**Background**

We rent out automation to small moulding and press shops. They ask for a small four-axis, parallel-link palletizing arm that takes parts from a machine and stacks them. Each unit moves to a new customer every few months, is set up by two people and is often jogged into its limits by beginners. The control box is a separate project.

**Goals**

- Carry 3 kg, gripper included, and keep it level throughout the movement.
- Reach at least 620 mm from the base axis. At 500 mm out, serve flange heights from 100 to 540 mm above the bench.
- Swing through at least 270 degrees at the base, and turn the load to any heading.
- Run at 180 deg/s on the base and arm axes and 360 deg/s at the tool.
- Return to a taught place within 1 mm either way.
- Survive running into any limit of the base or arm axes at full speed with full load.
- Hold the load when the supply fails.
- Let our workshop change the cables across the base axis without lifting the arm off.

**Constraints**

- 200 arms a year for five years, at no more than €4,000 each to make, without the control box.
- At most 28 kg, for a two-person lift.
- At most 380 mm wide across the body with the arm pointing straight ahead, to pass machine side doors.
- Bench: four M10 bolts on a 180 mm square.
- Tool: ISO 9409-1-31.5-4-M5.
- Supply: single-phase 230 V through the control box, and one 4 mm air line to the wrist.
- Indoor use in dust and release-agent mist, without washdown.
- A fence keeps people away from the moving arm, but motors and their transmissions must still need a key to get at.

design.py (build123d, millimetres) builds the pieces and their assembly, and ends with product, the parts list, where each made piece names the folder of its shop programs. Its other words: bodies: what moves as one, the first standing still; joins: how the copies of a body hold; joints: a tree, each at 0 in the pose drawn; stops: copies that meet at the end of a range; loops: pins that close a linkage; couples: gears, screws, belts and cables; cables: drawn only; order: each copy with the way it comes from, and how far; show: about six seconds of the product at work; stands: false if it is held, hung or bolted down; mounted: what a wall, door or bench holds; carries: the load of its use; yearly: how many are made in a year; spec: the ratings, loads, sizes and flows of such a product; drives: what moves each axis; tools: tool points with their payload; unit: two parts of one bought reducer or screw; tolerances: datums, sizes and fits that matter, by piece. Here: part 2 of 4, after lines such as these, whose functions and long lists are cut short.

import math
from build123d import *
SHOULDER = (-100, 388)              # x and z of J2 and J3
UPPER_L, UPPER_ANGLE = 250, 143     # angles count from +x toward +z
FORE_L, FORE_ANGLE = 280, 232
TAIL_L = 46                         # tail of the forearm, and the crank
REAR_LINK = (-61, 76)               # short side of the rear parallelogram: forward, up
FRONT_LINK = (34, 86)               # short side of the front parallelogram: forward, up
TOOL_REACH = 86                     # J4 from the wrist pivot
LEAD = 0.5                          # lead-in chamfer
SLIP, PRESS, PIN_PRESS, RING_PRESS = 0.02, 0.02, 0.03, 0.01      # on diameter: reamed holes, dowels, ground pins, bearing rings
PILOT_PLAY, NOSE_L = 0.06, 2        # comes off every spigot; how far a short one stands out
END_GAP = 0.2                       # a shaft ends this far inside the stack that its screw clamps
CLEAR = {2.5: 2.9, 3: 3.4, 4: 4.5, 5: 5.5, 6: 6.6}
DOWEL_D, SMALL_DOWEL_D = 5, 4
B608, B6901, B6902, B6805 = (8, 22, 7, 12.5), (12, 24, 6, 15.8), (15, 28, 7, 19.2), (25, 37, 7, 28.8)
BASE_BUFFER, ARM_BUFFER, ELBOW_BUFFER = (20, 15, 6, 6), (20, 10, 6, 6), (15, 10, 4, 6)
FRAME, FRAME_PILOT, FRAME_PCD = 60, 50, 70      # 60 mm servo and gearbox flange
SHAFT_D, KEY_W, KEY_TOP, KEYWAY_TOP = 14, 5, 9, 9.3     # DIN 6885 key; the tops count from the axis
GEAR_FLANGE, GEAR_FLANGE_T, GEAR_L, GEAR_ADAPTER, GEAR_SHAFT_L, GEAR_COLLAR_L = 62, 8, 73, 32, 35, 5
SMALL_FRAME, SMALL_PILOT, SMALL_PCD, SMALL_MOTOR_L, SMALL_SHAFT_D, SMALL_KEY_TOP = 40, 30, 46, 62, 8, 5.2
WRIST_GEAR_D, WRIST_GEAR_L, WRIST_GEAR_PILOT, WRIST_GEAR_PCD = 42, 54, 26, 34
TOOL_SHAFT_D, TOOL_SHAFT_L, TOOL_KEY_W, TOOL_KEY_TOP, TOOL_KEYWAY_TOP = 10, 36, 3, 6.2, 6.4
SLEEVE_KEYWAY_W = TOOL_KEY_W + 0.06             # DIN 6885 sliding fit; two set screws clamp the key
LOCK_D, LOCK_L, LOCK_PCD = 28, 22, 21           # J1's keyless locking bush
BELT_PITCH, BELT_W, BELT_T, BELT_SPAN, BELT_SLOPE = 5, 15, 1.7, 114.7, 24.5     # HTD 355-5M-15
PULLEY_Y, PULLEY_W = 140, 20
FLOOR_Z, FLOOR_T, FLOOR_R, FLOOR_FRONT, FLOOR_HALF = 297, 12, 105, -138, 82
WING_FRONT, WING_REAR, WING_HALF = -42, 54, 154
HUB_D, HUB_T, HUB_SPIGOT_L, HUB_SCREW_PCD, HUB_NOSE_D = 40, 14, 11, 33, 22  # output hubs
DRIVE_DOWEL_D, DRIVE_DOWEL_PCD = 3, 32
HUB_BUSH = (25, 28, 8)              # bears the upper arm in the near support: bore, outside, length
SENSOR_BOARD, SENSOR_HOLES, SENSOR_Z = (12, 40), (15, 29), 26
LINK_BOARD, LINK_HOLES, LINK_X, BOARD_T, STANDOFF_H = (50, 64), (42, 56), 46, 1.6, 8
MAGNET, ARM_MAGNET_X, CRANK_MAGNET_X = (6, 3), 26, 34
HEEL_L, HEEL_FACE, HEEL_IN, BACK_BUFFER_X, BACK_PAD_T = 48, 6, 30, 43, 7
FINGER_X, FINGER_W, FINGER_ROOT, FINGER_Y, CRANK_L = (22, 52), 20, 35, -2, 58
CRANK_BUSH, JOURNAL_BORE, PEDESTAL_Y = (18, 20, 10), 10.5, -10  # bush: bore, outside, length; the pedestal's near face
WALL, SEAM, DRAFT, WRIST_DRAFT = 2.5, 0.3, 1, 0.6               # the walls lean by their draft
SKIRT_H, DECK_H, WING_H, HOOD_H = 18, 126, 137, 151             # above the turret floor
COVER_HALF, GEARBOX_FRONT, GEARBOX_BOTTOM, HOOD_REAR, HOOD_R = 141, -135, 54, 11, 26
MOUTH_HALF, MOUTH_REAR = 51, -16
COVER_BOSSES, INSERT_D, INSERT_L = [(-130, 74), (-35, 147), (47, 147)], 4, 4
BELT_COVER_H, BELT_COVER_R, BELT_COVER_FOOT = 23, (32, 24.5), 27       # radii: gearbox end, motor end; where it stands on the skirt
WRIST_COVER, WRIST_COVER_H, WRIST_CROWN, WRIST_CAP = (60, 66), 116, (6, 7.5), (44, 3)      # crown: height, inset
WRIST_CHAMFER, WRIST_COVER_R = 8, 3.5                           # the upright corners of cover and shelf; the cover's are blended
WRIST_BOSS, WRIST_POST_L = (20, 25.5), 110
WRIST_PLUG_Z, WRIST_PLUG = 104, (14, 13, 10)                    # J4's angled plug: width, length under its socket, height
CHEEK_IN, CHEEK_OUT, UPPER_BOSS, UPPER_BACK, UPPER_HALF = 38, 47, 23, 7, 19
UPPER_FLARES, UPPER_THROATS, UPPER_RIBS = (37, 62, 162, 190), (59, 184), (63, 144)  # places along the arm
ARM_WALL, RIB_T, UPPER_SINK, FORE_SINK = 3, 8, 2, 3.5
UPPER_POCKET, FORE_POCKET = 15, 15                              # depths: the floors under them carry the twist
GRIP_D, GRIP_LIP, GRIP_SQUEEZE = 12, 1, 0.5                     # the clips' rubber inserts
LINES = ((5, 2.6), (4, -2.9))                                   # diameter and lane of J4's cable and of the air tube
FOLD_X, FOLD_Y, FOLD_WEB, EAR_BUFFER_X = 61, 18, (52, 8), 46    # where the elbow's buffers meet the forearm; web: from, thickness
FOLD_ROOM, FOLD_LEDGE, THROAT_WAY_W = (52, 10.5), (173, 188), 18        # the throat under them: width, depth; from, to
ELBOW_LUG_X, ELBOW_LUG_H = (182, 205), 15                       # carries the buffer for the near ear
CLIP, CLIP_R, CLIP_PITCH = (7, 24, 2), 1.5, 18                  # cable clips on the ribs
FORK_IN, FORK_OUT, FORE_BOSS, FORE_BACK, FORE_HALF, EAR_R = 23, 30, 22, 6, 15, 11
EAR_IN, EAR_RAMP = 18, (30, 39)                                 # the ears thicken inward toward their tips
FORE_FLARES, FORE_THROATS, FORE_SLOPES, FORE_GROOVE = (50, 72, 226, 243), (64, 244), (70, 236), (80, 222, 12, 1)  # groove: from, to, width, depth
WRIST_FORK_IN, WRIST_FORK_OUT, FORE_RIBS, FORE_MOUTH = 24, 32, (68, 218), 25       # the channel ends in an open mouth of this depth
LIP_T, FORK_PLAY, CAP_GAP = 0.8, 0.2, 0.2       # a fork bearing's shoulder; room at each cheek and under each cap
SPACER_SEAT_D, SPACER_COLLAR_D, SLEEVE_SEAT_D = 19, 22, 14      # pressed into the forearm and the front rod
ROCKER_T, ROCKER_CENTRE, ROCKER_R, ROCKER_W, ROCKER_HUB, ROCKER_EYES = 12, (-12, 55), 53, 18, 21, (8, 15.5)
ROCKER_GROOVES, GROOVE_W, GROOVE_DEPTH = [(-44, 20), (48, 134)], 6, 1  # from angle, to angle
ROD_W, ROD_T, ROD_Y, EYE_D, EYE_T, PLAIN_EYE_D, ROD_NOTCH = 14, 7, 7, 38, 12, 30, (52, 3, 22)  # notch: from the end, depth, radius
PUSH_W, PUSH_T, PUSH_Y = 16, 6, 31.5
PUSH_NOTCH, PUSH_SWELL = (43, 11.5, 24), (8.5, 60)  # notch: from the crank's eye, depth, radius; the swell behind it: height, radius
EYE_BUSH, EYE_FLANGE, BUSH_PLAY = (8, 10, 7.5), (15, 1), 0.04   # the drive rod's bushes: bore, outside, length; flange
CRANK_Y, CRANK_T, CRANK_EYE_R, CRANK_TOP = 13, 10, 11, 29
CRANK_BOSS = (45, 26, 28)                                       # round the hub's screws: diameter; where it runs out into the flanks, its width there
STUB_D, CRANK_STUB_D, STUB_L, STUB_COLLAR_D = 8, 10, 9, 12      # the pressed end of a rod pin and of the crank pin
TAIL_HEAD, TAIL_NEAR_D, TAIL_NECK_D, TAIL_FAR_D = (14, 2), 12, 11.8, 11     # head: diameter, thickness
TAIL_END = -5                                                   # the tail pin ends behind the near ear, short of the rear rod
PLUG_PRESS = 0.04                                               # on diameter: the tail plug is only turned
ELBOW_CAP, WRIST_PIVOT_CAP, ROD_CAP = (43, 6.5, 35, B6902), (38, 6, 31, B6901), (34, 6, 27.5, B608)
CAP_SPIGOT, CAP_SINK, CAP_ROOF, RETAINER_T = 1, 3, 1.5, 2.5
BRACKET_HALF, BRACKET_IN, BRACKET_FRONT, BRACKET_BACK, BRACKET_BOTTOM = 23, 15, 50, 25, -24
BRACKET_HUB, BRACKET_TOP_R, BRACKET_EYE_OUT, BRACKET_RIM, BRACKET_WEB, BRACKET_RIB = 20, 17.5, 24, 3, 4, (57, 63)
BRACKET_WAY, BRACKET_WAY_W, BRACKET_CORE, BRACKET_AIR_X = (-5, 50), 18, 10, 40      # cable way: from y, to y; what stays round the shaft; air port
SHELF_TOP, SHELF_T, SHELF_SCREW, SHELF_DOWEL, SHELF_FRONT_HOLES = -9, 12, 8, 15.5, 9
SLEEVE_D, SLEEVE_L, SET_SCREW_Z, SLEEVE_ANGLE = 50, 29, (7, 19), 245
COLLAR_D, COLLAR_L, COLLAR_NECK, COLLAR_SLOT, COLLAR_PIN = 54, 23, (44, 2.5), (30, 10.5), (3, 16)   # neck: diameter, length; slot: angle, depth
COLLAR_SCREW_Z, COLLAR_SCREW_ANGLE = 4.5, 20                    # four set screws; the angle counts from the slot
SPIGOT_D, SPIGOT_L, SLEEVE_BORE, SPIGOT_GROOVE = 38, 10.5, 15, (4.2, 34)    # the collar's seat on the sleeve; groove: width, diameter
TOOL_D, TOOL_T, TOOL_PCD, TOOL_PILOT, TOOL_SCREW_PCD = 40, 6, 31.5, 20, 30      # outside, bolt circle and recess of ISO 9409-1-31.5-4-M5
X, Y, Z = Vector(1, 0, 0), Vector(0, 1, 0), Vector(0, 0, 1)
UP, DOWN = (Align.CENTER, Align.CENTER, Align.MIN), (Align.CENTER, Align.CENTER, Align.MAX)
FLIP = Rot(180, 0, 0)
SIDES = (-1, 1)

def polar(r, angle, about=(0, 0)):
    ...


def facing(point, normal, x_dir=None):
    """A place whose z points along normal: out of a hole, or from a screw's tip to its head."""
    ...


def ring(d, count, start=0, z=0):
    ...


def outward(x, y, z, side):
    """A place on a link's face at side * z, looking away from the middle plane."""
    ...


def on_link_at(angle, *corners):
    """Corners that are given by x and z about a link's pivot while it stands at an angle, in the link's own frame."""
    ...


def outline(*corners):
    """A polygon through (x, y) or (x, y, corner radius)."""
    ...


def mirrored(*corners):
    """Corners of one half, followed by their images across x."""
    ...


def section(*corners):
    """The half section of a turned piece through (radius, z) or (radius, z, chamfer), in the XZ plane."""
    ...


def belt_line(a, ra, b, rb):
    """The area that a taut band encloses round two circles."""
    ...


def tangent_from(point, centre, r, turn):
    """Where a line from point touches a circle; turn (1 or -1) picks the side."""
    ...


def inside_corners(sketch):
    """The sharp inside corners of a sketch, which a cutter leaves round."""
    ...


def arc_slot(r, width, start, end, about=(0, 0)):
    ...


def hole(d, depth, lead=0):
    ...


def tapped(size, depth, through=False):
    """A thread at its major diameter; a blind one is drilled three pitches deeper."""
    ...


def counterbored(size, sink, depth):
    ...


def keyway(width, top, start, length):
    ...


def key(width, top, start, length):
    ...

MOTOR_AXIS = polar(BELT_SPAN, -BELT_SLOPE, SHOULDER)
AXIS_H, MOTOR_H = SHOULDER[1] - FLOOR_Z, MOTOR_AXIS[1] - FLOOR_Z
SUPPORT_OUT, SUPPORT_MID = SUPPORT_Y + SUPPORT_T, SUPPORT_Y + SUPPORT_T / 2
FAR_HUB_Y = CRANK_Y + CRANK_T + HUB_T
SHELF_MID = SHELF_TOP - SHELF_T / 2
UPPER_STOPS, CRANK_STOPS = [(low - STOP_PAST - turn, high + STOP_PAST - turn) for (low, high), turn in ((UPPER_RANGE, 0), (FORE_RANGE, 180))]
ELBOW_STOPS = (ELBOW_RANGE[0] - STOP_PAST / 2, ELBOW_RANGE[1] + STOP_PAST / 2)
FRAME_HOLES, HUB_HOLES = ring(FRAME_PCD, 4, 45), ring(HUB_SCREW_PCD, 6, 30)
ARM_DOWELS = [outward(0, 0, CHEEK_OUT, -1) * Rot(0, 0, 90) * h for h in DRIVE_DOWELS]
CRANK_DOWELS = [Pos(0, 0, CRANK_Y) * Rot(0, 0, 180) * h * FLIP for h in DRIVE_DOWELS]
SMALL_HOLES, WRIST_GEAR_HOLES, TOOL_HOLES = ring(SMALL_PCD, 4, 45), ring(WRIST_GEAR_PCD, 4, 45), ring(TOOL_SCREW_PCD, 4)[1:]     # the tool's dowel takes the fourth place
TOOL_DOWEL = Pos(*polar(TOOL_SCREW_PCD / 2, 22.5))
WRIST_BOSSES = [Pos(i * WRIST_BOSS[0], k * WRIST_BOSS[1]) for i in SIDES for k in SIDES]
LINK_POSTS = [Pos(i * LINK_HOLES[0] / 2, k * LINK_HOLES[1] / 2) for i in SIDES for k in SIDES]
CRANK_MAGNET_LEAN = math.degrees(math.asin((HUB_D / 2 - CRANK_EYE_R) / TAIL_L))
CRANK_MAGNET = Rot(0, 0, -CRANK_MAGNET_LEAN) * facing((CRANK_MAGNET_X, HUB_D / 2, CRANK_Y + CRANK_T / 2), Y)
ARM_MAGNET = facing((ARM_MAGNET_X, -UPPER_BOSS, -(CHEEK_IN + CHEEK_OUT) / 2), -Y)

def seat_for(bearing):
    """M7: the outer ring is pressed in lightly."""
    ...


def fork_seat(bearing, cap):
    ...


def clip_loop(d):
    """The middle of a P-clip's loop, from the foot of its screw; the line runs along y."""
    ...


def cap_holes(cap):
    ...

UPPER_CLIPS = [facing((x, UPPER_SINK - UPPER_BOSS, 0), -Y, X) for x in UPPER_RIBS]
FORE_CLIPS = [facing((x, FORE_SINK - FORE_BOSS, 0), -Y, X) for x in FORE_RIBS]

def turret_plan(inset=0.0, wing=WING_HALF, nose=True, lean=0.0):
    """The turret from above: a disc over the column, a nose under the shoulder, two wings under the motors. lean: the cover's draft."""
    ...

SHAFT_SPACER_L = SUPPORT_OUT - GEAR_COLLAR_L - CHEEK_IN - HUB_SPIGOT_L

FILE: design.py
def make_shaft_spacer():
    """Lies between the near gearbox's collar and its hub, and so sets the arm's place between the supports. It is also the journal that runs
    in the near support's bush, so that most of the 4.4 kN from J2's buffers stays out of the gearbox."""
    bore, outside = (SHAFT_D + SLIP) / 2, HUB_BUSH[0] / 2
    with BuildPart() as p:
        revolve(section((bore, 0), (outside, 0, 0.3), (outside, SHAFT_SPACER_L, 0.3), (bore, SHAFT_SPACER_L, 0.3)), Axis.Z)
        keyway(KEY_W, KEYWAY_TOP, 0, SHAFT_SPACER_L)
    return p.part


# ================================================================ covers
# moulded in smoked polycarbonate
LEAN_OF_DRAFT = math.tan(math.radians(DRAFT))
BELT_PLANE = Plane(facing((SHOULDER[0], COVER_HALF, AXIS_H), Y, (MOTOR_AXIS[0] - SHOULDER[0], 0, MOTOR_H - AXIS_H)))


def belt_outline(inset):
    return belt_line((0, 0), BELT_COVER_R[0] - inset, (BELT_SPAN, 0), BELT_COVER_R[1] - inset)


def turret_body(inset):
    """The far half of the turret's cover as a solid, or with an inset the room inside it. It is drafted along y."""
    middle = COVER_HALF / 2
    shrink = inset - middle * LEAN_OF_DRAFT
    front, low, high = GEARBOX_FRONT + shrink, GEARBOX_BOTTOM + shrink, DECK_H - shrink
    with BuildPart() as p:
        for wing, nose, height, level in ((WING_HALF, True, SKIRT_H, COVER_HALF), (COVER_HALF, True, DECK_H, middle), (COVER_HALF, False, WING_H, middle)):
            with BuildPart() as tier:
                extrude(turret_plan(inset, wing, nose, LEAN_OF_DRAFT), height + 5)
                split(bisect_by=Plane((0, level, height - inset), z_dir=(0, LEAN_OF_DRAFT, 1)), keep=Keep.BOTTOM)
                if not nose:
                    fillet(tier.faces().sort_by(Axis.Z)[-1].edges(), 3.5 - inset)
                    split(bisect_by=Plane((WING_FRONT + 12 + inset, FLOOR_R, 0), z_dir=(1, -LEAN_OF_DRAFT, 0)))
        with BuildSketch(Plane.XZ):
            add(outline((front, low, 8 - inset), (WING_FRONT + 14, low), (WING_FRONT + 14, high), (front, high, 8 - inset)))
        extrude(amount=inset - COVER_HALF, taper=DRAFT)
        with BuildSketch(Plane.XZ):
            add(outline((front, DECK_H - 12), (HOOD_REAR - shrink, DECK_H - 12), (HOOD_REAR - shrink, HOOD_H - shrink), (front, HOOD_H - shrink, HOOD_R - inset)))
        extrude(amount=inset + 4 - FLOOR_HALF, taper=DRAFT)
        with BuildPart() as belt_cover:
            with BuildSketch(BELT_PLANE.offset(-middle)):
                add(belt_outline(shrink))
            extrude(amount=middle + BELT_COVER_H - inset, taper=DRAFT)
            fillet(belt_cover.edges().group_by(Axis.Y)[-1], 3.8 - inset)
        with BuildSketch(Plane.XZ):
            with Locations((MOTOR_AXIS[0], SKIRT_H)):
                Rectangle(BELT_COVER_FOOT - 2 * shrink, SKIRT_H)
        extrude(amount=inset - WING_HALF, taper=DRAFT)
        split(bisect_by=Plane.XZ.offset(-SEAM), keep=Keep.BOTTOM)
    return p.part


def turret_cover(side):
    """Half of the turret's cover, in one with the belt's guard, so that no belt is bared without a key. It slides on and off from its side."""
    outside, room = turret_body(0), turret_body(WALL)
    with BuildPart() as p:
        add(outside)
        add(room, mode=Mode.SUBTRACT)
        with BuildPart():       # lugs for the inserts
            with BuildSketch(*[Plane.XZ.offset(-y - INSERT_D * 2).shift_origin((x, y + INSERT_D * 2, 0)) for x, y in COVER_BOSSES]):
                Rectangle(3 * INSERT_D + 0.6, 2 * INSERT_L + 1)
            extrude(amount=3 * INSERT_D + 0.2, taper=DRAFT)
            add(outside, mode=Mode.INTERSECT)
        with Locations(*[Pos(x, y) * FLIP for x, y in COVER_BOSSES]):
            hole(INSERT_D, INSERT_L + 1)
        with BuildSketch():
            add(outline((FLOOR_FRONT - 5, 0), (FLOOR_FRONT - 5, MOUTH_HALF), (MOUTH_REAR, MOUTH_HALF, 8), (MOUTH_REAR + 1, 0)))
        extrude(amount=HOOD_H + 5, mode=Mode.SUBTRACT)
        if side < 0:
            mirror(about=Plane.XZ, mode=Mode.REPLACE)
    return p.part


def make_near_turret_cover():
    return turret_cover(-1)


def make_far_turret_cover():
    return turret_cover(1)


def plug_slot():
    """Open at the rim, so that the cover lifts off with the motor plugged in."""
    with BuildPart() as p:
        with BuildSketch(Plane.YZ.offset(WRIST_COVER[0] / 2)):
            add(belt_line((0, 0), WRIST_PLUG[0] / 2 + 2.5, (0, WRIST_PLUG_Z), WRIST_PLUG[0] / 2 + 1))
        extrude(amount=-2 * WALL)
    return p.part


def wrist_body(inset):
    (length, width), (crown_h, crown_in), r = WRIST_COVER, WRIST_CROWN, WRIST_COVER_R - inset
    eaves = WRIST_COVER_H - inset / 2
    with BuildPart() as p:
        for z, less in ((0, inset), (eaves, inset + eaves * math.tan(math.radians(WRIST_DRAFT))), (WRIST_COVER_H + crown_h - inset, crown_in + inset / 3)):
            x, y, cut = length / 2 - less, width / 2 - less, WRIST_CHAMFER - less * (2 - math.sqrt(2))
            with BuildSketch(Plane.XY.offset(z)):
                add(outline(*mirrored((-x, y - cut, r), (cut - x, y, r), (x - cut, y, r), (x, y - cut, r))))
        loft(ruled=True)
        with Locations((0, 0, WRIST_COVER_H + crown_h - inset)):
            Cone(WRIST_CAP[0] / 2 - inset, WRIST_CAP[0] / 2 - inset - 0.2, WRIST_CAP[1], align=UP)
    return p.part


def make_wrist_cover():
    outside, room, slot = wrist_body(0), wrist_body(WALL), plug_slot()
    with BuildPart() as p:
        add(outside)
        add(room, mode=Mode.SUBTRACT)
        with BuildPart():       # bosses for the inserts
            with Locations(*[h * Pos(0, 0, WRIST_POST_L) for h in WRIST_BOSSES]):
                Cone(INSERT_D + 0.2, INSERT_D + 0.6, WRIST_COVER_H + WRIST_CROWN[0] - WRIST_POST_L, align=UP)
            add(outside, mode=Mode.INTERSECT)
        with Locations(*[h * Pos(0, 0, WRIST_POST_L) * FLIP for h in WRIST_BOSSES]):
            hole(INSERT_D, WRIST_COVER_H - WRIST_POST_L + 1)
        with BuildSketch(Plane.XY.offset(WRIST_COVER_H + 0.3)):
            with GridLocations(4, WRIST_COVER[1] - 9, 8, 2):
                Rectangle(1.6, 5.5)
        extrude(amount=WRIST_CROWN[0], taper=-DRAFT, mode=Mode.SUBTRACT)        # vents
        add(slot, mode=Mode.SUBTRACT)
    return p.part


# ================================================================ arms; x along the link, y to its back, z along the axes
def clip_ribs(seats):
    """Gives each rib a notch for a rubber insert, and two threads for the clip that squeezes it on the lines."""
    with Locations(*seats):
        Box(RIB_T + 12, GRIP_D, GRIP_D - GRIP_SQUEEZE, align=DOWN, mode=Mode.SUBTRACT)
        with GridLocations(0, CLIP_PITCH, 1, 2):
            tapped(2.5, 7.5)


# Folding, two buffers take the 11 J of a loaded forearm that drops from level in 5.3 degrees, at 4.2 kN; the links are clear for 6.
# Opening, a hard one under the near ear takes 2 J and J2's peak torque in 6 degrees, at 4.5 kN.
# All three stand at the upper arm's throat, square to the faces that meet them
FOLDED, OPENED = [Pos(UPPER_L, 0) * Rot(0, 0, 180 + opening) for opening in ELBOW_STOPS]        # the forearm's frame in the upper arm's
EAR_LEAN = math.degrees(math.asin((FORE_BOSS - EAR_R) / TAIL_L))
FOLD_SEAT = FOLDED * facing((FOLD_X, -FORE_BOSS - ELBOW_BUFFER[1], 0), Y, X)
FOLD_BUFFERS = [FOLD_SEAT * Pos(0, s * FOLD_Y) for s in SIDES]
EAR_BUFFER = OPENED * Rot(0, 0, -EAR_LEAN) * facing((-EAR_BUFFER_X, -FORE_BOSS - ARM_BUFFER[1], -(EAR_IN + FORK_OUT) / 2), Y, X)


def upper_arm_heel():
    """A tail on the near cheek: it rises against a buffer when the arm leans too far forward."""
    tip = (HEEL_L, -HEEL_FACE)
    with BuildPart() as p:
        with BuildSketch(Plane.XY.offset(-CHEEK_OUT)) as profile:
            Circle(UPPER_BOSS)
            add(outline(*on_link_at(UPPER_STOPS[1], (0, HEEL_FACE), (HEEL_L, HEEL_FACE, 2), (*tip, 6), tangent_from(tip, (0, 0), UPPER_BOSS, -1))))
            fillet(inside_corners(profile.sketch_local), 8.5)
        extrude(amount=CHEEK_OUT - HEEL_IN)
        with BuildSketch(Plane.XZ):
            root, end = -HUB_D / 2 - 5, -HEEL_L - 5
            add(outline((0, -CHEEK_OUT), (0, -CHEEK_IN), (root, -CHEEK_IN, 10), (root - CHEEK_IN + HEEL_IN, -HEEL_IN, 3), (end, -HEEL_IN), (end, -CHEEK_OUT)))
        extrude(amount=2 * UPPER_BOSS, both=True, mode=Mode.INTERSECT)
    return p.part


def make_upper_arm():
    a, b, c, d = UPPER_FLARES
    low, high = UPPER_THROATS
    inner, past, heel = UPPER_HALF - ARM_WALL, UPPER_BOSS + 2, upper_arm_heel()
    (room_w, room_depth), (ledge, edge) = FOLD_ROOM, FOLD_LEDGE
    with BuildPart() as p:
        with BuildSketch() as profile:
            with Locations((0, -UPPER_BOSS)):
                Rectangle(UPPER_L, UPPER_BOSS + UPPER_BACK, align=Align.MIN)
            with Locations((0, 0), (UPPER_L, 0)):
                Circle(UPPER_BOSS)
            fillet(inside_corners(profile.sketch_local), 11)
        extrude(amount=CHEEK_OUT, both=True)
        with BuildSketch(Plane.XZ):
            add(outline(*mirrored((-past, CHEEK_OUT), (a, CHEEK_OUT, 10), (b, UPPER_HALF, 14), (c, UPPER_HALF, 14), (d, CHEEK_OUT, 10), (UPPER_L + past, CHEEK_OUT))))
            add(outline(*mirrored((-past, CHEEK_IN), (a - 2, CHEEK_IN, 10), (low, GRIP_D + 1, 10))), mode=Mode.SUBTRACT)
            add(outline(*mirrored((high, CHEEK_IN - 10, 14), (d + 5, CHEEK_IN, 14), (UPPER_L + past, CHEEK_IN))), mode=Mode.SUBTRACT)
        extrude(amount=past, both=True, mode=Mode.INTERSECT)
        front = Plane.XZ.offset(UPPER_BOSS)
        with BuildSketch(front):
            add(outline(*mirrored((UPPER_RIBS[0] + RIB_T / 2, inner, 4.5), (UPPER_RIBS[1] - RIB_T / 2, inner, 4.5))))
            add(outline(*mirrored((UPPER_RIBS[1] + RIB_T / 2, inner, 4.5), (ledge, inner, 4.5))))
        extrude(amount=-UPPER_POCKET, mode=Mode.SUBTRACT)
        with BuildSketch(front):
            add(outline(*mirrored((UPPER_RIBS[1] + RIB_T / 2, inner, 4.5), (c + 1.5, inner, 17), (high - ARM_WALL, inner + 16.5, 4.5))))
        extrude(amount=-room_depth, mode=Mode.SUBTRACT)
        with BuildSketch(front):
            add(outline(*mirrored((low - 6, CLIP[1] / 2 + 0.5), (UPPER_RIBS[0] + RIB_T, CLIP[1] / 2 + 0.5))))
            add(outline(*mirrored((UPPER_RIBS[1] - RIB_T, CLIP[1] / 2 + 0.5), (UPPER_RIBS[1] + RIB_T, CLIP[1] / 2 + 0.5))))
        extrude(amount=-UPPER_SINK, mode=Mode.SUBTRACT)
        clip_ribs(UPPER_CLIPS)
        with Locations(facing((high, -UPPER_BOSS, 0), -Y, X)):
            Box(2 * (high - ledge), THROAT_WAY_W, UPPER_POCKET, align=DOWN, mode=Mode.SUBTRACT)
            Box(5 * ARM_WALL, room_w, room_depth, align=DOWN, mode=Mode.SUBTRACT)       # clears the folded forearm
        add(heel)
        with BuildSketch(Plane.XZ.offset(-UPPER_BACK)):     # the pad that meets J2's rear buffer
            end, flare = BACK_BUFFER_X + ARM_BUFFER[0] / 2, lambda x: (x - a) * (CHEEK_OUT - UPPER_HALF) / (b - a) - CHEEK_OUT
            add(outline((a - 5, -CHEEK_OUT), (end, -CHEEK_OUT, 8), (end, flare(end), 4.5), (end + 3, flare(end + 3)), (end, flare(end + 3)), (a - 5, -CHEEK_IN - 4)))
        extrude(amount=BACK_PAD_T)
        with BuildSketch(Plane.XZ.offset(-UPPER_BACK)):     # the ledge that carries the elbow's buffers
            throat = lambda x: CHEEK_IN - 10 + (x - high) * 10 / (d + 5 - high)
            add(outline(*mirrored((high - 1, throat(edge + 3)), (edge + 3, throat(edge + 3)))))
            add(outline(*mirrored((edge, throat(edge), 8.5), (edge + 3, throat(edge + 3)))), mode=Mode.SUBTRACT)
        extrude(amount=UPPER_BOSS + UPPER_BACK - UPPER_POCKET)
        with BuildSketch(Plane.XZ):     # the lug for the ear's buffer; the folded forearm passes under it
            (root, nose), side = ELBOW_LUG_X, EAR_BUFFER.position.Z + ARM_BUFFER[0] / 2
            add(outline((root, -CHEEK_IN), (nose, -CHEEK_IN), (nose, side), (edge, side, 4.5), (edge, side + 5), (root, side + 5)))
        extrude(amount=-ELBOW_LUG_H)
        with Locations(EAR_BUFFER * Pos(0, CHEEK_IN + EAR_BUFFER.position.Z)):
            Box(2 * ELBOW_LUG_H, CHEEK_IN, ELBOW_LUG_H, align=(Align.CENTER, Align.MAX, Align.MIN), mode=Mode.SUBTRACT)
        with BuildSketch(FOLD_SEAT):
            half = ELBOW_BUFFER[0] / 2 + 1.5
            add(outline(*mirrored((-half, room_w / 2), (half, room_w / 2, 6.5))))
        extrude(amount=UPPER_BOSS, mode=Mode.SUBTRACT)
        with Locations(*FOLD_BUFFERS):
            tapped(ELBOW_BUFFER[2], 7)
        with Locations(EAR_BUFFER):
            tapped(ARM_BUFFER[2], 7)
        with Locations(outward(0, 0, CHEEK_OUT, 1)):
            hole(seat_for(B6805), B6805[2], LEAD)
            hole(B6805[1] - 4, CHEEK_OUT - CHEEK_IN)
        with Locations(outward(0, 0, CHEEK_OUT, -1)):
            hole(B6805[0] + RING_PRESS + SLIP, CHEEK_OUT - CHEEK_IN)
            with Locations(*[Rot(0, 0, 90) * h for h in HUB_HOLES]):
                hole(CLEAR[4], CHEEK_OUT - CHEEK_IN)
        with Locations(*ARM_DOWELS):
            hole(DRIVE_DOWEL_D - PRESS, CHEEK_OUT - CHEEK_IN)
        with Locations(*[outward(UPPER_L, 0, CHEEK_OUT, s) for s in SIDES]):
            fork_seat(B6902, ELBOW_CAP)
        with Locations(ARM_MAGNET):
            hole(MAGNET[0] + 0.1, MAGNET[1])
    return p.part

def make_forearm():
    a, b, c, d = FORE_FLARES
    low, high = FORE_THROATS
    (start, end, groove_w, groove_depth), (web, web_t) = FORE_GROOVE, FOLD_WEB
    inner, past, elbow, wrist = FORE_HALF - 2.5, FORE_BOSS + 2, (0, 0), (FORE_L, 0)
    knee, ankle = [(x, FORE_BACK) for x in FORE_SLOPES]
    with BuildPart() as p:
        with BuildSketch():
            add(outline((0, -FORE_BOSS), (FORE_L, -FORE_BOSS), tangent_from(ankle, wrist, FORE_BOSS, -1), (*ankle, 40), (*knee, 60), tangent_from(knee, elbow, FORE_BOSS, 1)))
            add(belt_line(elbow, FORE_BOSS, (-TAIL_L, 0), EAR_R))
            with Locations(wrist):
                Circle(FORE_BOSS)
        extrude(amount=WRIST_FORK_OUT, both=True)
        with BuildSketch(Plane.XZ):
            tail = -TAIL_L - past
            add(outline(*mirrored((tail, FORK_OUT), (a, FORK_OUT, 25), (b, FORE_HALF, 14), (c, FORE_HALF, 12), (d, WRIST_FORK_OUT, 10), (FORE_L + past, WRIST_FORK_OUT))))
            add(outline(*mirrored((tail, EAR_IN), (-EAR_RAMP[1], EAR_IN, 8.5), (-EAR_RAMP[0], FORK_IN, 8.5),
                                  (web, FORK_IN, 4.5), (web, inner), (low, inner, 7.5))), mode=Mode.SUBTRACT)
            add(outline(*mirrored((high, WRIST_FORK_IN, 10), (FORE_L + past, WRIST_FORK_IN))), mode=Mode.SUBTRACT)
        extrude(amount=past, both=True, mode=Mode.INTERSECT)
        underside = Plane.XZ.offset(FORE_BOSS)
        with BuildSketch(underside.offset(-web_t)):     # the webs that stay under this meet the folding buffers
            add(outline(*mirrored((0, FORK_IN), (low, FORK_IN, 16))))
        extrude(amount=-2 * FORE_BOSS, mode=Mode.SUBTRACT)
        with BuildSketch(underside):
            add(outline(*mirrored((FORE_RIBS[0] + RIB_T / 2, inner, 4.5), (FORE_RIBS[1] - RIB_T / 2, inner, 4.5))))     # cable channel
        extrude(amount=-FORE_POCKET, mode=Mode.SUBTRACT)
        with BuildSketch(underside):
            add(outline(*mirrored((FORE_RIBS[1] + RIB_T / 2, inner, 4.5), (c + 5, inner, 8), (high + 2, WRIST_FORK_IN - 5), (high + 6, WRIST_FORK_IN - 5))))
        extrude(amount=-FORE_MOUTH, mode=Mode.SUBTRACT)
        with BuildSketch(underside):
            add(outline(*mirrored((low - 6, inner), (high + 6, inner))))
        extrude(amount=-FORE_SINK, mode=Mode.SUBTRACT)
        clip_ribs(FORE_CLIPS)
        with BuildSketch(Plane.XZ.offset(-FORE_BACK)):
            SlotCenterPoint(((start + end) / 2, 0), (end - groove_w / 2, 0), groove_w)
        extrude(amount=groove_depth, mode=Mode.SUBTRACT)
        with Locations(*[outward(0, 0, FORK_OUT, s) for s in SIDES]):
            hole(SPACER_SEAT_D, FORK_OUT - FORK_IN, LEAD)
        with Locations(outward(-TAIL_L, 0, FORK_OUT, -1)):
            hole(TAIL_HEAD[0] + 0.25, TAIL_HEAD[1])
            hole(TAIL_NEAR_D + SLIP, FORK_OUT)
            hole(TAIL_FAR_D + SLIP, 2 * FORK_OUT)
        with Locations(*[outward(FORE_L, 0, WRIST_FORK_OUT, s) for s in SIDES]):
            fork_seat(B6901, WRIST_PIVOT_CAP)
    return p.part


def make_cable_clip():
    with BuildPart() as p:
        with BuildSketch():
            RectangleRounded(*CLIP[:2], CLIP_R)
            with GridLocations(0, CLIP_PITCH, 1, 2):
                Circle(CLEAR[2.5] / 2, mode=Mode.SUBTRACT)
        extrude(amount=CLIP[2])
    return p.part


def make_rocker():
    """The C: x forward, y up, the origin on the elbow."""
    half, seat = ROCKER_T / 2, B6902[2]
    with BuildPart() as p:
        with BuildSketch() as plan:
            ends = [math.degrees(math.atan2(y - ROCKER_CENTRE[1], x - ROCKER_CENTRE[0])) for x, y in ((0, 0), REAR_LINK)]
            arc_slot(ROCKER_R, ROCKER_W, *ends, ROCKER_CENTRE)
            Circle(ROCKER_HUB)
            for at, r in zip((FRONT_LINK, REAR_LINK), ROCKER_EYES):
                with Locations(at):
                    Circle(r)
            fillet(inside_corners(plan.sketch_local), 7)
        extrude(amount=half, both=True)
        with Locations((0, 0, seat)):
            Cylinder(ROCKER_HUB - 0.5, 2 * seat + 2, align=DOWN)
        for s in SIDES:
            with BuildSketch(Plane.XY.offset(s * half)):
                for start, end in ROCKER_GROOVES:
                    arc_slot(ROCKER_R, GROOVE_W, start, end, ROCKER_CENTRE)
            extrude(amount=-s * GROOVE_DEPTH, mode=Mode.SUBTRACT)
        with Locations((0, 0, seat)):
            hole(seat_for(B6902), 2 * seat, LEAD)
            hole(B6902[1] - 3, 2 * seat + 2)
            with Locations(*cap_holes(ELBOW_CAP)):
                tapped(2.5, 7.5)
        with Locations(outward(*FRONT_LINK, half, 1), outward(*REAR_LINK, half, -1)):
            hole(STUB_D, STUB_L + 0.5, 0.3)
    return p.part


def make_rocker_retainer():
    with BuildPart() as p:
        revolve(section((B6902[1] / 2 - 1.5, 0), (ROCKER_HUB - 0.5, 0), (ROCKER_HUB - 0.5, RETAINER_T, 0.3), (B6902[1] / 2 - 1.5, RETAINER_T, 0.3)), Axis.Z)
        with Locations(*[Pos(0, 0, RETAINER_T) * h for h in cap_holes(ELBOW_CAP)]):
            hole(CLEAR[2.5], RETAINER_T)
    return p.part


def levelling_rod(length, eyes, notch=None):
    """Lies on z = 0, its bearing eyes upward; the other kind of eye takes a sleeve that is clamped on its pin."""
    with BuildPart() as p:
        with BuildSketch() as plan:
            Rectangle(length, ROD_W, align=(Align.MIN, Align.CENTER))
            for x in (0, length):
                with Locations((x, 0)):
                    Circle((EYE_D if x in eyes else PLAIN_EYE_D) / 2)
            if notch:
                at, depth, r = notch
                with Locations((length - at, ROD_W / 2 - depth + r)):
                    Circle(r, mode=Mode.SUBTRACT)
            fillet(inside_corners(plan.sketch_local), 7)
        extrude(amount=ROD_T)
        end = length - (notch[0] + 16 if notch else EYE_D - 10)
        for z, way in ((0, 1), (ROD_T, -1)):
            with BuildSketch(Plane.XY.offset(z)):
                SlotCenterPoint(((EYE_D - 10 + end) / 2, 0), (end - GROOVE_W / 2, 0), GROOVE_W)
            extrude(amount=way * GROOVE_DEPTH, mode=Mode.SUBTRACT)
        with Locations(*[(x, 0, EYE_T) for x in eyes]):
            Cylinder(EYE_D / 2, EYE_T, align=DOWN)
            hole(seat_for(B608), B608[2] + CAP_SPIGOT, LEAD)
            hole(B608[1] - 4, EYE_T)
            with Locations(*cap_holes(ROD_CAP)):
                tapped(2.5, 6.5)
        if length not in eyes:
            with Locations((length, 0, ROD_T)):
                hole(SLEEVE_SEAT_D, ROD_T, 0.3)
    return p.part


def make_rear_rod():
    """It passes between the tail pin's end and the near ear. J2's hard buffer takes 2 J and the peak torque in 3.5 degrees; the rod is free for 5."""
    return levelling_rod(UPPER_L, (0, UPPER_L), ROD_NOTCH)


def make_front_rod():
    return levelling_rod(FORE_L, (0,))


def make_drive_rod():
    """Its notch clears the output hub until the elbow is 159 degrees open, 8 past its buffer."""
    (at, depth, r), (swell, swell_r) = PUSH_NOTCH, PUSH_SWELL
    with BuildPart() as p:
        with BuildSketch() as plan:
            with Locations((at, PUSH_W / 2 + swell - swell_r)):
                Circle(swell_r)
            Rectangle(UPPER_L, 2 * PUSH_W, align=Align.MIN, mode=Mode.INTERSECT)
            SlotCenterPoint((UPPER_L / 2, 0), (0, 0), PUSH_W)
            fillet(inside_corners(plan.sketch_local), 20)
            with Locations((at, depth - PUSH_W / 2 - r)):
                Circle(r, mode=Mode.SUBTRACT)
        extrude(amount=PUSH_T)
        with Locations(FLIP, Pos(UPPER_L, 0) * FLIP):
            hole(EYE_BUSH[1], PUSH_T, 0.3)
    return p.part


def make_crank():
    """The flank of its tip and the finger beside it meet J3's two buffers. Its journal runs in the pedestal; the arm's end screw goes in through it."""
    tip_r = HUB_D / 2 - CRANK_L * math.sin(math.radians(CRANK_MAGNET_LEAN))
    body, (root, end), half = belt_line((0, 0), HUB_D / 2, (CRANK_L, 0), tip_r), FINGER_X, FINGER_W / 2
    with BuildPart() as p:
        with BuildSketch(Plane.XY.offset(CRANK_Y)) as plan:
            add(body)
            add(belt_line((0, 0), CRANK_BOSS[0] / 2, (CRANK_BOSS[1], 0), CRANK_BOSS[2] / 2))
            add(outline(*on_link_at(CRANK_STOPS[1], *mirrored((0, half), (FINGER_ROOT, half)))))
            fillet(inside_corners(plan.sketch_local), 6.5)
        extrude(amount=CRANK_T)
        with BuildSketch(Plane.XY.offset(CRANK_Y)):
            add(outline(*on_link_at(CRANK_STOPS[1], *mirrored((root, half), (end, half, 3)))))
        extrude(amount=FINGER_Y - CRANK_Y)
        with BuildSketch(Plane.XY.offset(CRANK_Y)):
            add(belt_line((TAIL_L, 0), CRANK_EYE_R, (CRANK_L, 0), tip_r))
        extrude(amount=CRANK_TOP - CRANK_Y)
        with Locations((0, 0, CRANK_Y)):
            Cylinder(CRANK_BUSH[0] / 2, CRANK_Y - PEDESTAL_Y, align=DOWN)
        with Locations((TAIL_L, 0, CRANK_TOP)):
            hole(CRANK_STUB_D, STUB_L + 0.5, 0.3)
        with Locations((0, 0, CRANK_Y + CRANK_T)):
            hole(HUB_NOSE_D, NOSE_L + 1, LEAD)
            hole(JOURNAL_BORE, CRANK_Y + CRANK_T - PEDESTAL_Y)
            with Locations(*HUB_HOLES):
                hole(CLEAR[4], CRANK_T)
        with Locations(*CRANK_DOWELS):
            hole(DRIVE_DOWEL_D - PRESS, CRANK_T)
        with Locations(CRANK_MAGNET):
            hole(MAGNET[0] + 0.1, MAGNET[1])
    return p.part


# ================================================================ pins, shafts, spacers and caps
def stub_pin(stub_d, collar_l, seat_d, seat_l):
    """Pressed in up to its collar; a screw and washer keep the bearing or bush on its seat."""
    stub, collar, seat, top = (stub_d + PIN_PRESS) / 2, STUB_COLLAR_D / 2, seat_d / 2, collar_l + seat_l
    with BuildPart() as p:
        revolve(section((0, -STUB_L), (stub, -STUB_L, LEAD), (stub, 0), (collar, 0), (collar, collar_l),
                        (seat, collar_l), (seat, top, LEAD), (0, top)), Axis.Z)
        with Locations((0, 0, top)):
            tapped(4, 8.5)
    return p.part


ROD_BEARING_Y = ROD_Y + EYE_T - CAP_SPIGOT - B608[2]
PUSH_BEARING_Y, PUSH_SEAT_L = PUSH_Y - EYE_FLANGE[1], EYE_BUSH[2] + END_GAP        # the bushes float on their pins


def make_rod_pin():
    return stub_pin(STUB_D, ROD_BEARING_Y - ROCKER_T / 2, B608[0], B608[2] - END_GAP)


def make_crank_pin():
    return stub_pin(CRANK_STUB_D, PUSH_BEARING_Y - CRANK_TOP, EYE_BUSH[0], PUSH_SEAT_L)


def make_tail_pin():
    """Pressed into the far ear up to its shoulder, through the hole in the near one."""
    neck, far, seat, top = TAIL_NECK_D / 2, (TAIL_FAR_D + SLIP + PIN_PRESS) / 2, EYE_BUSH[0] / 2, PUSH_BEARING_Y + PUSH_SEAT_L
    with BuildPart() as p:
        revolve(section((0, TAIL_END), (neck, TAIL_END, LEAD), (neck, EAR_IN), (far, EAR_IN), (far, PUSH_BEARING_Y, 0.3),
                        (seat, PUSH_BEARING_Y), (seat, top, LEAD), (0, top)), Axis.Z)
        with Locations((0, 0, top)):
            tapped(4, 8.5)
    return p.part


def make_tail_plug():
    """Closes the near ear's hole behind the tail pin."""
    head, near = TAIL_HEAD[0] / 2, (TAIL_NEAR_D + SLIP + PLUG_PRESS) / 2
    with BuildPart() as p:
        revolve(section((0, -FORK_OUT), (head, -FORK_OUT, LEAD), (head, TAIL_HEAD[1] - FORK_OUT), (near, TAIL_HEAD[1] - FORK_OUT), (near, -EAR_IN, LEAD), (0, -EAR_IN)), Axis.Z)
        with Locations(Pos(0, 0, -FORK_OUT) * FLIP):
            tapped(3, 6)        # draws it out
    return p.part


# Each fork pivot is built along its shaft: link, shaft, then from both ends a shim, a bearing and an end screw, which clamps the inner rings.
# The shims are picked in steps of 0.05 to suit the measured stack, so that the outer rings lie on their shoulders without axial load.
ELBOW_STACK, WRIST_STACK, TOP_STACK = CHEEK_IN - FORK_PLAY, BRACKET_HALF, ROD_Y + ROD_T         # half of what goes in between the cheeks
ELBOW_RING, WRIST_RING, TOP_RING = CHEEK_IN + LIP_T, WRIST_FORK_IN + LIP_T, BRACKET_IN + LIP_T  # the bearings' inner faces


def plain_shaft(bearing, inner_face, screw, depth):
    d, half = bearing[0], inner_face + bearing[2] - END_GAP
    with BuildPart() as p:
        revolve(section((0, -half), (d / 2, -half, LEAD), (d / 2, half, LEAD), (0, half)), Axis.Z)
        with Locations(*[outward(0, 0, half, s) for s in SIDES]):
            tapped(screw, depth)
    return p.part


def make_elbow_shaft():
    return plain_shaft(B6902, ELBOW_RING, 6, 13)


def make_wrist_shaft():
    return plain_shaft(B6901, WRIST_RING, 5, 11)


def make_top_pin():
    return plain_shaft(B608, TOP_RING, 4, 8.5)


def make_rocker_spacer():
    """Pressed through a cheek of the forearm up to its collar; its nose meets the rocker's inner ring."""
    bore, nose, seat, collar = (B6902[0] + SLIP) / 2, SPACER_SEAT_D / 2 - 0.15, (SPACER_SEAT_D + PIN_PRESS) / 2, SPACER_COLLAR_D / 2
    with BuildPart() as p:
        revolve(section((bore, B6902[2], 0.3), (nose, B6902[2], 0.3), (nose, FORK_IN - 1), (seat, FORK_IN), (seat, FORK_OUT),
                        (collar, FORK_OUT), (collar, ELBOW_STACK, 1), (bore, ELBOW_STACK, LEAD)), Axis.Z)
    return p.part


HUB_SPACER_L = CHEEK_OUT - B6805[2] - FAR_HUB_Y


def make_hub_spacer():
    """Bears on the inner ring only."""
    bore, outside = B6805[0] / 2 + 0.05, B6805[3] / 2 - 0.15
    with BuildPart() as p:
        revolve(section((bore, 0), (outside, 0), (outside, HUB_SPACER_L, 0.3), (bore, HUB_SPACER_L, 0.3)), Axis.Z)
    return p.part


def make_rod_sleeve():
    """Pressed into the front rod's eye, it fills the wrist bracket beside it; the origin lies in the middle plane."""
    bore, seat, outside = (B608[0] + SLIP) / 2, (SLEEVE_SEAT_D + PIN_PRESS) / 2, PLAIN_EYE_D / 2
    with BuildPart() as p:
        revolve(section((bore, -TOP_STACK, LEAD), (outside, -TOP_STACK, 1), (outside, ROD_Y, LEAD), (seat, ROD_Y), (seat, TOP_STACK, LEAD), (bore, TOP_STACK, 0.3)), Axis.Z)
    return p.part


def pivot_cap(cap):
    """Its spigot holds the bearing's outer ring; its hollow clears the shaft's end screw."""
    d, height, _, bearing = cap
    spigot, hollow, roof = (seat_for(bearing) - PILOT_PLAY) / 2, bearing[1] / 2 - 1.8, height - CAP_ROOF
    with BuildPart() as p:
        revolve(section((0, roof), (hollow, roof), (hollow, -CAP_SPIGOT), (spigot, -CAP_SPIGOT, 0.3), (spigot, 0), (d / 2, 0), (d / 2, height, 1), (0, height)), Axis.Z)
        with BuildSketch(Plane.XY.offset(height)):
            Circle(round(0.29 * d))
            Circle(round(0.17 * d), mode=Mode.SUBTRACT)
        extrude(amount=-0.6, mode=Mode.SUBTRACT)
        with Locations(*[Pos(0, 0, height) * h for h in cap_holes(cap)]):
            counterbored(2.5, height - CAP_SINK, height)
    return p.part


def make_elbow_cap():
    return pivot_cap(ELBOW_CAP)


def make_wrist_cap():
    return pivot_cap(WRIST_PIVOT_CAP)


def make_rod_cap():
    return pivot_cap(ROD_CAP)


# ================================================================ wrist
BRACKET_AIR_PORT = facing((BRACKET_AIR_X, BRACKET_BOTTOM, 0), -Y)
BRACKET_CLIP = facing((BRACKET_FRONT, sum(BRACKET_RIB) / 2, -clip_loop(LINES[0][0])[0]), X, Z)
RAMP_ANGLE = 45         # the cable way slopes off behind the shaft


def make_wrist_bracket():
    """x forward, y up, the origin on the wrist pivot."""
    front, back, rim, (low, high) = BRACKET_FRONT, BRACKET_BACK, BRACKET_RIM, BRACKET_WAY
    with BuildPart() as p:
        with BuildSketch() as profile:
            add(outline((front, BRACKET_BOTTOM), (front, FRONT_LINK[1]), (back, FRONT_LINK[1]), (back, BRACKET_HUB, 14),
                        (-BRACKET_HUB, BRACKET_HUB, BRACKET_HUB), (-BRACKET_HUB, BRACKET_BOTTOM, BRACKET_HUB)))
            with Locations(FRONT_LINK):
                Circle(BRACKET_TOP_R)
            fillet(inside_corners(profile.sketch_local), 6.5)
        extrude(amount=BRACKET_HALF, both=True)
        for s in SIDES:
            with BuildSketch(Plane.XY.offset(s * BRACKET_HALF)):
                add(outline((front - rim, BRACKET_BOTTOM + rim, 3), (front - rim, BRACKET_RIB[1] + rim, 3), (back + rim, BRACKET_RIB[1] + rim, 3),
                            (back + rim, BRACKET_HUB - rim, 12), (12, BRACKET_HUB - rim, 3), (12, BRACKET_BOTTOM + rim, 3)))
            extrude(amount=-s * 1.5, mode=Mode.SUBTRACT)
        with BuildSketch(Plane((front + 5, 0, 0), x_dir=Y, z_dir=X)):
            add(outline(*mirrored((SHELF_TOP, BRACKET_IN, 4.5), (BRACKET_RIB[0], BRACKET_IN, 4.5))))
        extrude(amount=back + BRACKET_WEB - front - 5, mode=Mode.SUBTRACT)
        with BuildSketch(Plane((front + 5, 0, 0), x_dir=Y, z_dir=X)):
            add(outline(*mirrored((BRACKET_RIB[1], BRACKET_IN, 4.5), (2 * FRONT_LINK[1], BRACKET_IN))))
        extrude(amount=-front, mode=Mode.SUBTRACT)
        with Locations(*[outward(*FRONT_LINK, BRACKET_HALF, s) for s in SIDES]):
            Cylinder(ROD_CAP[0] / 2, BRACKET_EYE_OUT - BRACKET_HALF, align=UP)
        for floor, depth in ((low, front - BRACKET_CORE), (BRACKET_CORE, 2 * front)):        # the cable way
            with BuildSketch(Plane((front, 0, 0), x_dir=Y, z_dir=X)):
                add(outline(*mirrored((floor, BRACKET_WAY_W / 2, 4.5), (high, BRACKET_WAY_W / 2, 4.5))))
            extrude(amount=-depth, mode=Mode.SUBTRACT)
        with Locations(Rot(0, 0, RAMP_ANGLE) * Pos(0, BRACKET_CORE)):
            Box(2 * BRACKET_HUB, BRACKET_HUB, BRACKET_WAY_W, align=(Align.CENTER, Align.MIN, Align.CENTER), mode=Mode.SUBTRACT)
        with Locations(BRACKET_CLIP):
            tapped(3, 8)
        with Locations((0, 0, BRACKET_HALF)):
            hole(B6901[0] + SLIP, 2 * BRACKET_HALF, LEAD)
        with Locations(*[outward(*FRONT_LINK, BRACKET_EYE_OUT, s) for s in SIDES]):
            fork_seat(B608, ROD_CAP)
        with Locations(*[facing((-BRACKET_HUB, SHELF_MID, s * SHELF_SCREW), -X) for s in SIDES]):
            counterbored(5, BRACKET_HUB + 20, BRACKET_HUB + front)
        with Locations(*[facing((front, SHELF_MID, s * SHELF_DOWEL), X) for s in SIDES]):
            hole(SMALL_DOWEL_D - PRESS, 9)
        with Locations(BRACKET_AIR_PORT):
            tapped(5, SHELF_TOP - BRACKET_BOTTOM, through=True)
    return p.part


SHELF_BACK = TOOL_REACH - BRACKET_FRONT
SHELF_SCREWS, SHELF_DOWELS = [[facing((SHELF_BACK, s * y, -SHELF_T / 2), X) for s in SIDES] for y in (SHELF_SCREW, SHELF_DOWEL)]
SHELF_SPARES = [facing((-WRIST_COVER[0] / 2, s * SHELF_FRONT_HOLES, -SHELF_T / 2), -X) for s in SIDES]


def make_wrist_shelf():
    """The origin lies on J4, on its top face."""
    x, y, cut = WRIST_COVER[0] / 2, WRIST_COVER[1] / 2, WRIST_CHAMFER
    with BuildPart() as p:
        with BuildSketch():
            add(outline(*mirrored((-x, y - cut), (cut - x, y), (x - cut, y), (x + y - cut - BRACKET_HALF, BRACKET_HALF, 4.5), (SHELF_BACK, BRACKET_HALF))))
        extrude(amount=-SHELF_T)
        hole(WRIST_GEAR_PILOT, 2.5, LEAD)
        hole(TOOL_SHAFT_D + 4, SHELF_T)
        with Locations(Pos(0, 0, -SHELF_T) * FLIP):
            with Locations(*WRIST_GEAR_HOLES):
                counterbored(4, 4.5, SHELF_T)
            with Locations(*WRIST_BOSSES):
                counterbored(3, 4, SHELF_T)
        with Locations(*SHELF_SCREWS):
            tapped(5, 12)
        with Locations(*SHELF_DOWELS):
            hole(SMALL_DOWEL_D + SLIP, 8, 0.3)
        with Locations(*SHELF_SPARES):
            tapped(3, 6)        # for a camera or nozzle
    return p.part


SLEEVE_SET_SCREWS = [facing((SLEEVE_D / 2, 0, -z), X) for z in SET_SCREW_Z]
COLLAR_SCREWS = [Rot(0, 0, COLLAR_SCREW_ANGLE + 90 * k) * facing((COLLAR_D / 2, 0, -COLLAR_SCREW_Z), X) for k in range(4)]
COLLAR_SEAT = Pos(0, 0, -SLEEVE_L) * Rot(0, 0, COLLAR_SLOT[0])
SLEEVE_PIN = COLLAR_SEAT * facing((SPIGOT_D / 2, 0, -COLLAR_SCREW_Z), X)
SLEEVE_PIN_DEPTH = COLLAR_PIN[1] - (COLLAR_D - SPIGOT_D) / 2
SLEEVE_GAP = 1          # under the shelf
SLEEVE_KEY_L = TOOL_SHAFT_L - SHELF_T - SLEEVE_GAP + END_GAP


def make_output_sleeve():
    """Keyed to J4's shaft; its spigot and pin are the robot's side of the tool coupling."""
    bore, spigot, end = (TOOL_SHAFT_D + SLIP) / 2, (SPIGOT_D - PILOT_PLAY) / 2, -SLEEVE_L - SPIGOT_L
    upper, lower = [-SLEEVE_L - COLLAR_SCREW_Z - s * SPIGOT_GROOVE[0] / 2 for s in SIDES]
    with BuildPart() as p:
        revolve(section((bore, 0, LEAD), (SLEEVE_D / 2, 0, LEAD), (SLEEVE_D / 2, -SLEEVE_L, LEAD), (spigot, -SLEEVE_L),
                        (spigot, upper), (SPIGOT_GROOVE[1] / 2, upper), (SPIGOT_GROOVE[1] / 2, lower), (spigot, lower), (spigot, end, 1),
                        (SLEEVE_BORE / 2, end), (SLEEVE_BORE / 2, -SLEEVE_KEY_L), (bore, -SLEEVE_KEY_L)), Axis.Z)
        keyway(SLEEVE_KEYWAY_W, TOOL_KEYWAY_TOP, -SLEEVE_KEY_L, SLEEVE_KEY_L)
        with Locations(*SLEEVE_SET_SCREWS):
            tapped(5, SLEEVE_D / 2 - 3, through=True)
        with Locations(SLEEVE_PIN):
            hole(COLLAR_PIN[0] - PRESS, SLEEVE_PIN_DEPTH + 1)
    return p.part


def make_tool_collar():
    """The tool's side of the coupling: it slides up over the spigot, its slot finds the pin, and four set screws lock it in the groove.
    With these loosened it comes off with the tool plate and the tool."""
    pilot, (neck_d, neck_l), floor, slot = (TOOL_PILOT - PILOT_PLAY) / 2, COLLAR_NECK, -SPIGOT_L - 0.5, COLLAR_PIN[0] + PILOT_PLAY
    with BuildPart() as p:
        revolve(section((SPIGOT_D / 2, 0, LEAD), (COLLAR_D / 2, 0, LEAD), (COLLAR_D / 2, neck_l - COLLAR_L, LEAD), (neck_d / 2, neck_l - COLLAR_L),
                        (neck_d / 2, -COLLAR_L), (pilot, -COLLAR_L), (pilot, -COLLAR_L - NOSE_L, 0.3), (SLEEVE_BORE / 2, -COLLAR_L - NOSE_L),
                        (SLEEVE_BORE / 2, floor), (SPIGOT_D / 2, floor)), Axis.Z)
        with BuildSketch(Plane.YZ):
            SlotOverall(2 * COLLAR_SLOT[1], slot, rotation=90)
            add(outline((-slot / 2 - 1, 0), (slot / 2 + 1, 0), (0, -slot / 2 - 1)))
        extrude(amount=COLLAR_D, mode=Mode.SUBTRACT)
        with Locations(*COLLAR_SCREWS):
            tapped(4, (COLLAR_D - SPIGOT_D) / 2 + 0.5, through=True)
        with Locations(Pos(0, 0, -COLLAR_L) * FLIP):
            with Locations(*TOOL_HOLES):
                tapped(3, 9)
            with Locations(TOOL_DOWEL):
                hole(3 - PRESS, 6)
    return p.part


def make_tool_plate():
    """Threads, recess and dowel hole of ISO 9409-1-31.5-4-M5 lie in its top face, which looks down in the robot."""
    with BuildPart() as p:
        revolve(section((TOOL_PILOT / 2, 0, LEAD), (TOOL_D / 2, 0, 0.3), (TOOL_D / 2, TOOL_T, LEAD), (TOOL_PILOT / 2, TOOL_T, LEAD)), Axis.Z)
        with Locations((0, 0, TOOL_T)):
            with Locations(*ring(TOOL_PCD, 4, 45)):
                tapped(5, TOOL_T, through=True)
            with Locations(*ring(TOOL_PCD, 1)):
                hole(DOWEL_D + SLIP, TOOL_T)
            with Locations(*TOOL_HOLES):
                counterbored(3, 3.2, TOOL_T)
            with Locations(TOOL_DOWEL):
                hole(3 + SLIP, TOOL_T)
    return p.part


# ================================================================ boards
def make_sensor_board():
    with BuildPart() as p:
        with BuildSketch():
            Rectangle(*SENSOR_BOARD, align=(Align.CENTER, Align.MIN))
            with Locations(*[(0, y) for y in SENSOR_HOLES]):
                Circle(1.6, mode=Mode.SUBTRACT)
        extrude(amount=BOARD_T)
    return p.part


def make_interface_board():
    with BuildPart() as p:
        with BuildSketch():
            Rectangle(*LINK_BOARD)
            with Locations(*LINK_POSTS):
                Circle(1.6, mode=Mode.SUBTRACT)
        extrude(amount=BOARD_T)
    return p.part


# ================================================================ bought parts
def hex_socket(across, top, depth):
    extrude(Pos(0, 0, top) * Face(Wire.make_polygon([polar(across / math.sqrt(3), 60 * k) for k in range(6)])), -depth, Z, mode=Mode.SUBTRACT)


def cap_screw(size, length):
    head, across = {2.5: (4.5, 2), 3: (5.5, 2.5), 4: (7, 3), 5: (8.5, 4), 6: (10, 5)}[size]
    with BuildPart() as p:
        revolve(section((0, -length), (size / 2, -length, size / 10), (size / 2, 0), (head / 2, 0), (head / 2, size, size / 10), (0, size)), Axis.Z)
        hex_socket(across, size, 0.55 * size)
    return p.part


def button_screw(size, length):
    head, high, across = {2.5: (4.7, 1.3, 1.5), 3: (5.7, 1.65, 2), 4: (7.6, 2.2, 2.5), 5: (9.5, 2.75, 3), 6: (10.5, 3.3, 4)}[size]
    with BuildPart() as p:
        revolve(section((0, -length), (size / 2, -length, size / 10), (size / 2, 0), (head / 2, 0), (head / 2, 0.15 * high),
                        (0.42 * head, 0.6 * high), (0.65 * across, high), (0, high)), Axis.Z)
        hex_socket(across, high, 0.6 * high)
    return p.part


def set_screw(size, length):
    with BuildPart() as p:
        revolve(section((0, -length), (size / 2, -length, size / 8), (size / 2, 0), (0, 0)), Axis.Z)
        hex_socket(size / 2, 0, 0.6 * size)
    return p.part


def dowel(d, length):
    with BuildPart() as p:
        revolve(section((0, 0), (d / 2, 0, 0.4), (d / 2, length, 0.4), (0, length)), Axis.Z)
    return p.part


def tube(bore, outside, length, start=0):
    with BuildPart() as p:
        revolve(section((bore / 2, start), (outside / 2, start), (outside / 2, start + length), (bore / 2, start + length)), Axis.Z)
    return p.part


def nut(size, across, high):
    with BuildPart() as p:
        with BuildSketch():
            RegularPolygon(across / 2, 6, major_radius=False)
            Circle(size / 2, mode=Mode.SUBTRACT)
        extrude(amount=high)
    return p.part


def inner_ring(bearing):
    with BuildPart() as p:
        bore, outside, width = bearing[0] / 2, bearing[3] / 2, bearing[2]
        revolve(section((bore, 0, 0.3), (outside, 0), (outside, width), (bore, width, 0.3)), Axis.Z)
    return p.part


def outer_ring(bearing):
    with BuildPart() as p:
        gap = bearing[3] / 2 + 0.25
        revolve(section((gap, 0), (bearing[1] / 2, 0, 0.3), (bearing[1] / 2, bearing[2], 0.3), (gap, bearing[2])), Axis.Z)
    return p.part


def make_eye_bush():
    """The flange's running face lies on z = 0."""
    bore, seat, flange = (EYE_BUSH[0] + BUSH_PLAY) / 2, (EYE_BUSH[1] + PIN_PRESS) / 2, EYE_FLANGE[0] / 2
    with BuildPart() as p:
        revolve(section((bore, 0, 0.3), (flange, 0), (flange, -EYE_FLANGE[1]), (seat, -EYE_FLANGE[1]), (seat, -EYE_BUSH[2], 0.3), (bore, -EYE_BUSH[2])), Axis.Z)
    return p.part


def plain_bush(size):
    bore, seat, length = (size[0] + BUSH_PLAY) / 2, (size[1] + PIN_PRESS) / 2, size[2]
    with BuildPart() as p:
        revolve(section((bore, 0), (seat, 0), (seat, -length, 0.3), (bore, -length, 0.3)), Axis.Z)
    return p.part


def make_magnet():
    with BuildPart() as p:
        Cylinder(MAGNET[0] / 2, MAGNET[1], align=UP)
    return p.part


PLUG, BIG_PLUG_Z = 6, 22        # how far a motor's plug stands out; how far from its rear end
LATCH_W, LATCH_L, LATCH_BITE = 3, 1.5, 0.3      # a plug's latch catches in a neck at the foot of the motor's socket


def servo_case(frame, length, pilot, holes, screw, flange, plug_z):
    """The flange lies on z = 0, the shaft points to +z, the plug to +x."""
    with BuildPart() as p:
        with BuildSketch():
            RectangleRounded(frame, frame, frame / 15)
        extrude(amount=-length)
        with BuildSketch(Plane.XY.offset(-flange)):
            with GridLocations(frame, frame, 2, 2):
                RectangleRounded(0.38 * frame, 0.38 * frame, frame / 12)
        extrude(amount=-length, mode=Mode.SUBTRACT)
        Cylinder((pilot - SLIP) / 2, 3, align=UP)
        with Locations(facing((frame / 2, 0, -plug_z), X)):
            Cylinder(frame / 8 - LATCH_BITE, LATCH_L, align=UP)
            with Locations((0, 0, LATCH_L)):
                Cylinder(frame / 8, PLUG - LATCH_L, align=UP)
        with Locations(*holes):
            hole(CLEAR[screw], flange)
        with Locations((0, 0, 3)):
            hole(0.29 * frame, length - 12)
        with Locations((0, 0, -flange - 2)):
            hole(0.52 * frame, length / 2 + 0.2)
    return p.part

def servo_rotor(frame, length, flange, shaft_d, shaft_l, collar_l):
    with BuildPart() as p:
        journal, core, top, bottom = 0.145 * frame - 0.05, 0.25 * frame, -flange - 2.1, -flange - 2.1 - length / 2
        revolve(section((0, 15 - length), (journal, 15 - length), (journal, bottom), (core, bottom), (core, top), (journal, top),
                        (journal, collar_l), (shaft_d / 2, collar_l), (shaft_d / 2, shaft_l, LEAD), (0, shaft_l)), Axis.Z)
        if shaft_d == SHAFT_D:
            key(KEY_W, KEY_TOP, collar_l + 1, shaft_l - collar_l - 2)
        else:
            key(TOOL_KEY_W, SMALL_KEY_TOP, collar_l + 3, shaft_l - collar_l - 4)
    return p.part


PULLEY_SEAT, MOTOR_COLLAR, GEAR_COLLAR = PULLEY_W - 1, 4, 17
MOTOR_SHAFT_L, SMALL_SHAFT_L = 30, 25       # from the flange
INPUT_END = SUPPORT_OUT - PULLEY_Y - PULLEY_SEAT


def gearbox_housing(adapter):
    """The output flange lies on z = 0; with an adapter it takes the motor on its rear end."""
    with BuildPart() as p:
        with BuildSketch():
            RectangleRounded(GEAR_FLANGE, GEAR_FLANGE, 5)
        extrude(amount=-GEAR_FLANGE_T)
        Cylinder(FRAME / 2, GEAR_L, align=DOWN)
        Cylinder((FRAME_PILOT - SLIP) / 2, 3, align=UP)
        with Locations(*FRAME_HOLES):
            hole(CLEAR[5], GEAR_FLANGE_T)
        with Locations((0, 0, 3)):
            hole(GEAR_COLLAR + 0.1, GEAR_L + 3)
        with Locations((0, 0, -10)):
            hole(FRAME_PILOT, GEAR_L - 22)
        if adapter:
            with BuildSketch(Plane.XY.offset(-GEAR_L)):
                RectangleRounded(FRAME + 0.4, FRAME + 0.4, 4, rotation=45)
                Circle(14, mode=Mode.SUBTRACT)
            extrude(amount=-adapter)
            with Locations(Pos(0, 0, -GEAR_L - adapter) * FLIP):
                hole(FRAME_PILOT, 4)
                with Locations(*ring(FRAME_PCD, 4)):
                    hole(5, 12)
    return p.part


def gearbox_output(keyed):
    """A keyed shaft has a thread in its end; a smooth one takes a locking bush."""
    collar, carrier = GEAR_COLLAR / 2, FRAME_PILOT / 2 - 1
    with BuildPart() as p:
        revolve(section((0, -38), (carrier, -38), (carrier, -10.1), (collar, -10.1), (collar, GEAR_COLLAR_L), (SHAFT_D / 2, GEAR_COLLAR_L),
                        (SHAFT_D / 2, GEAR_SHAFT_L, LEAD), (0, GEAR_SHAFT_L)), Axis.Z)
        if keyed:
            key(KEY_W, KEY_TOP, 8, GEAR_SHAFT_L - 9)
            with Locations((0, 0, GEAR_SHAFT_L)):
                hole(5, 12.5)
    return p.part


def make_locking_bush():
    """It goes in loose; six M4 screws then draw its two slit cones together."""
    bore, outside = (SHAFT_D - PIN_PRESS) / 2, (LOCK_D + PIN_PRESS) / 2
    with BuildPart() as p:
        revolve(section((bore, 0, LEAD), (outside, 0, LEAD), (outside, LOCK_L), (bore, LOCK_L)), Axis.Z)
        with Locations(*ring(LOCK_PCD, 6, z=LOCK_L)):
            Cylinder(3.4, 4, align=UP)
        with BuildSketch():
            Rectangle(1, LOCK_D, align=(Align.CENTER, Align.MIN))
        extrude(amount=LOCK_L, mode=Mode.SUBTRACT)
    return p.part


def buffer(size):
    """It stands on z = 0, and its stud points to -z."""
    d, height, stud, length = size
    with BuildPart() as p:
        revolve(section((0, -length), (stud / 2, -length, LEAD), (stud / 2, 0), (d / 2, 0), (d / 2, height, LEAD), (0, height)), Axis.Z)
    return p.part
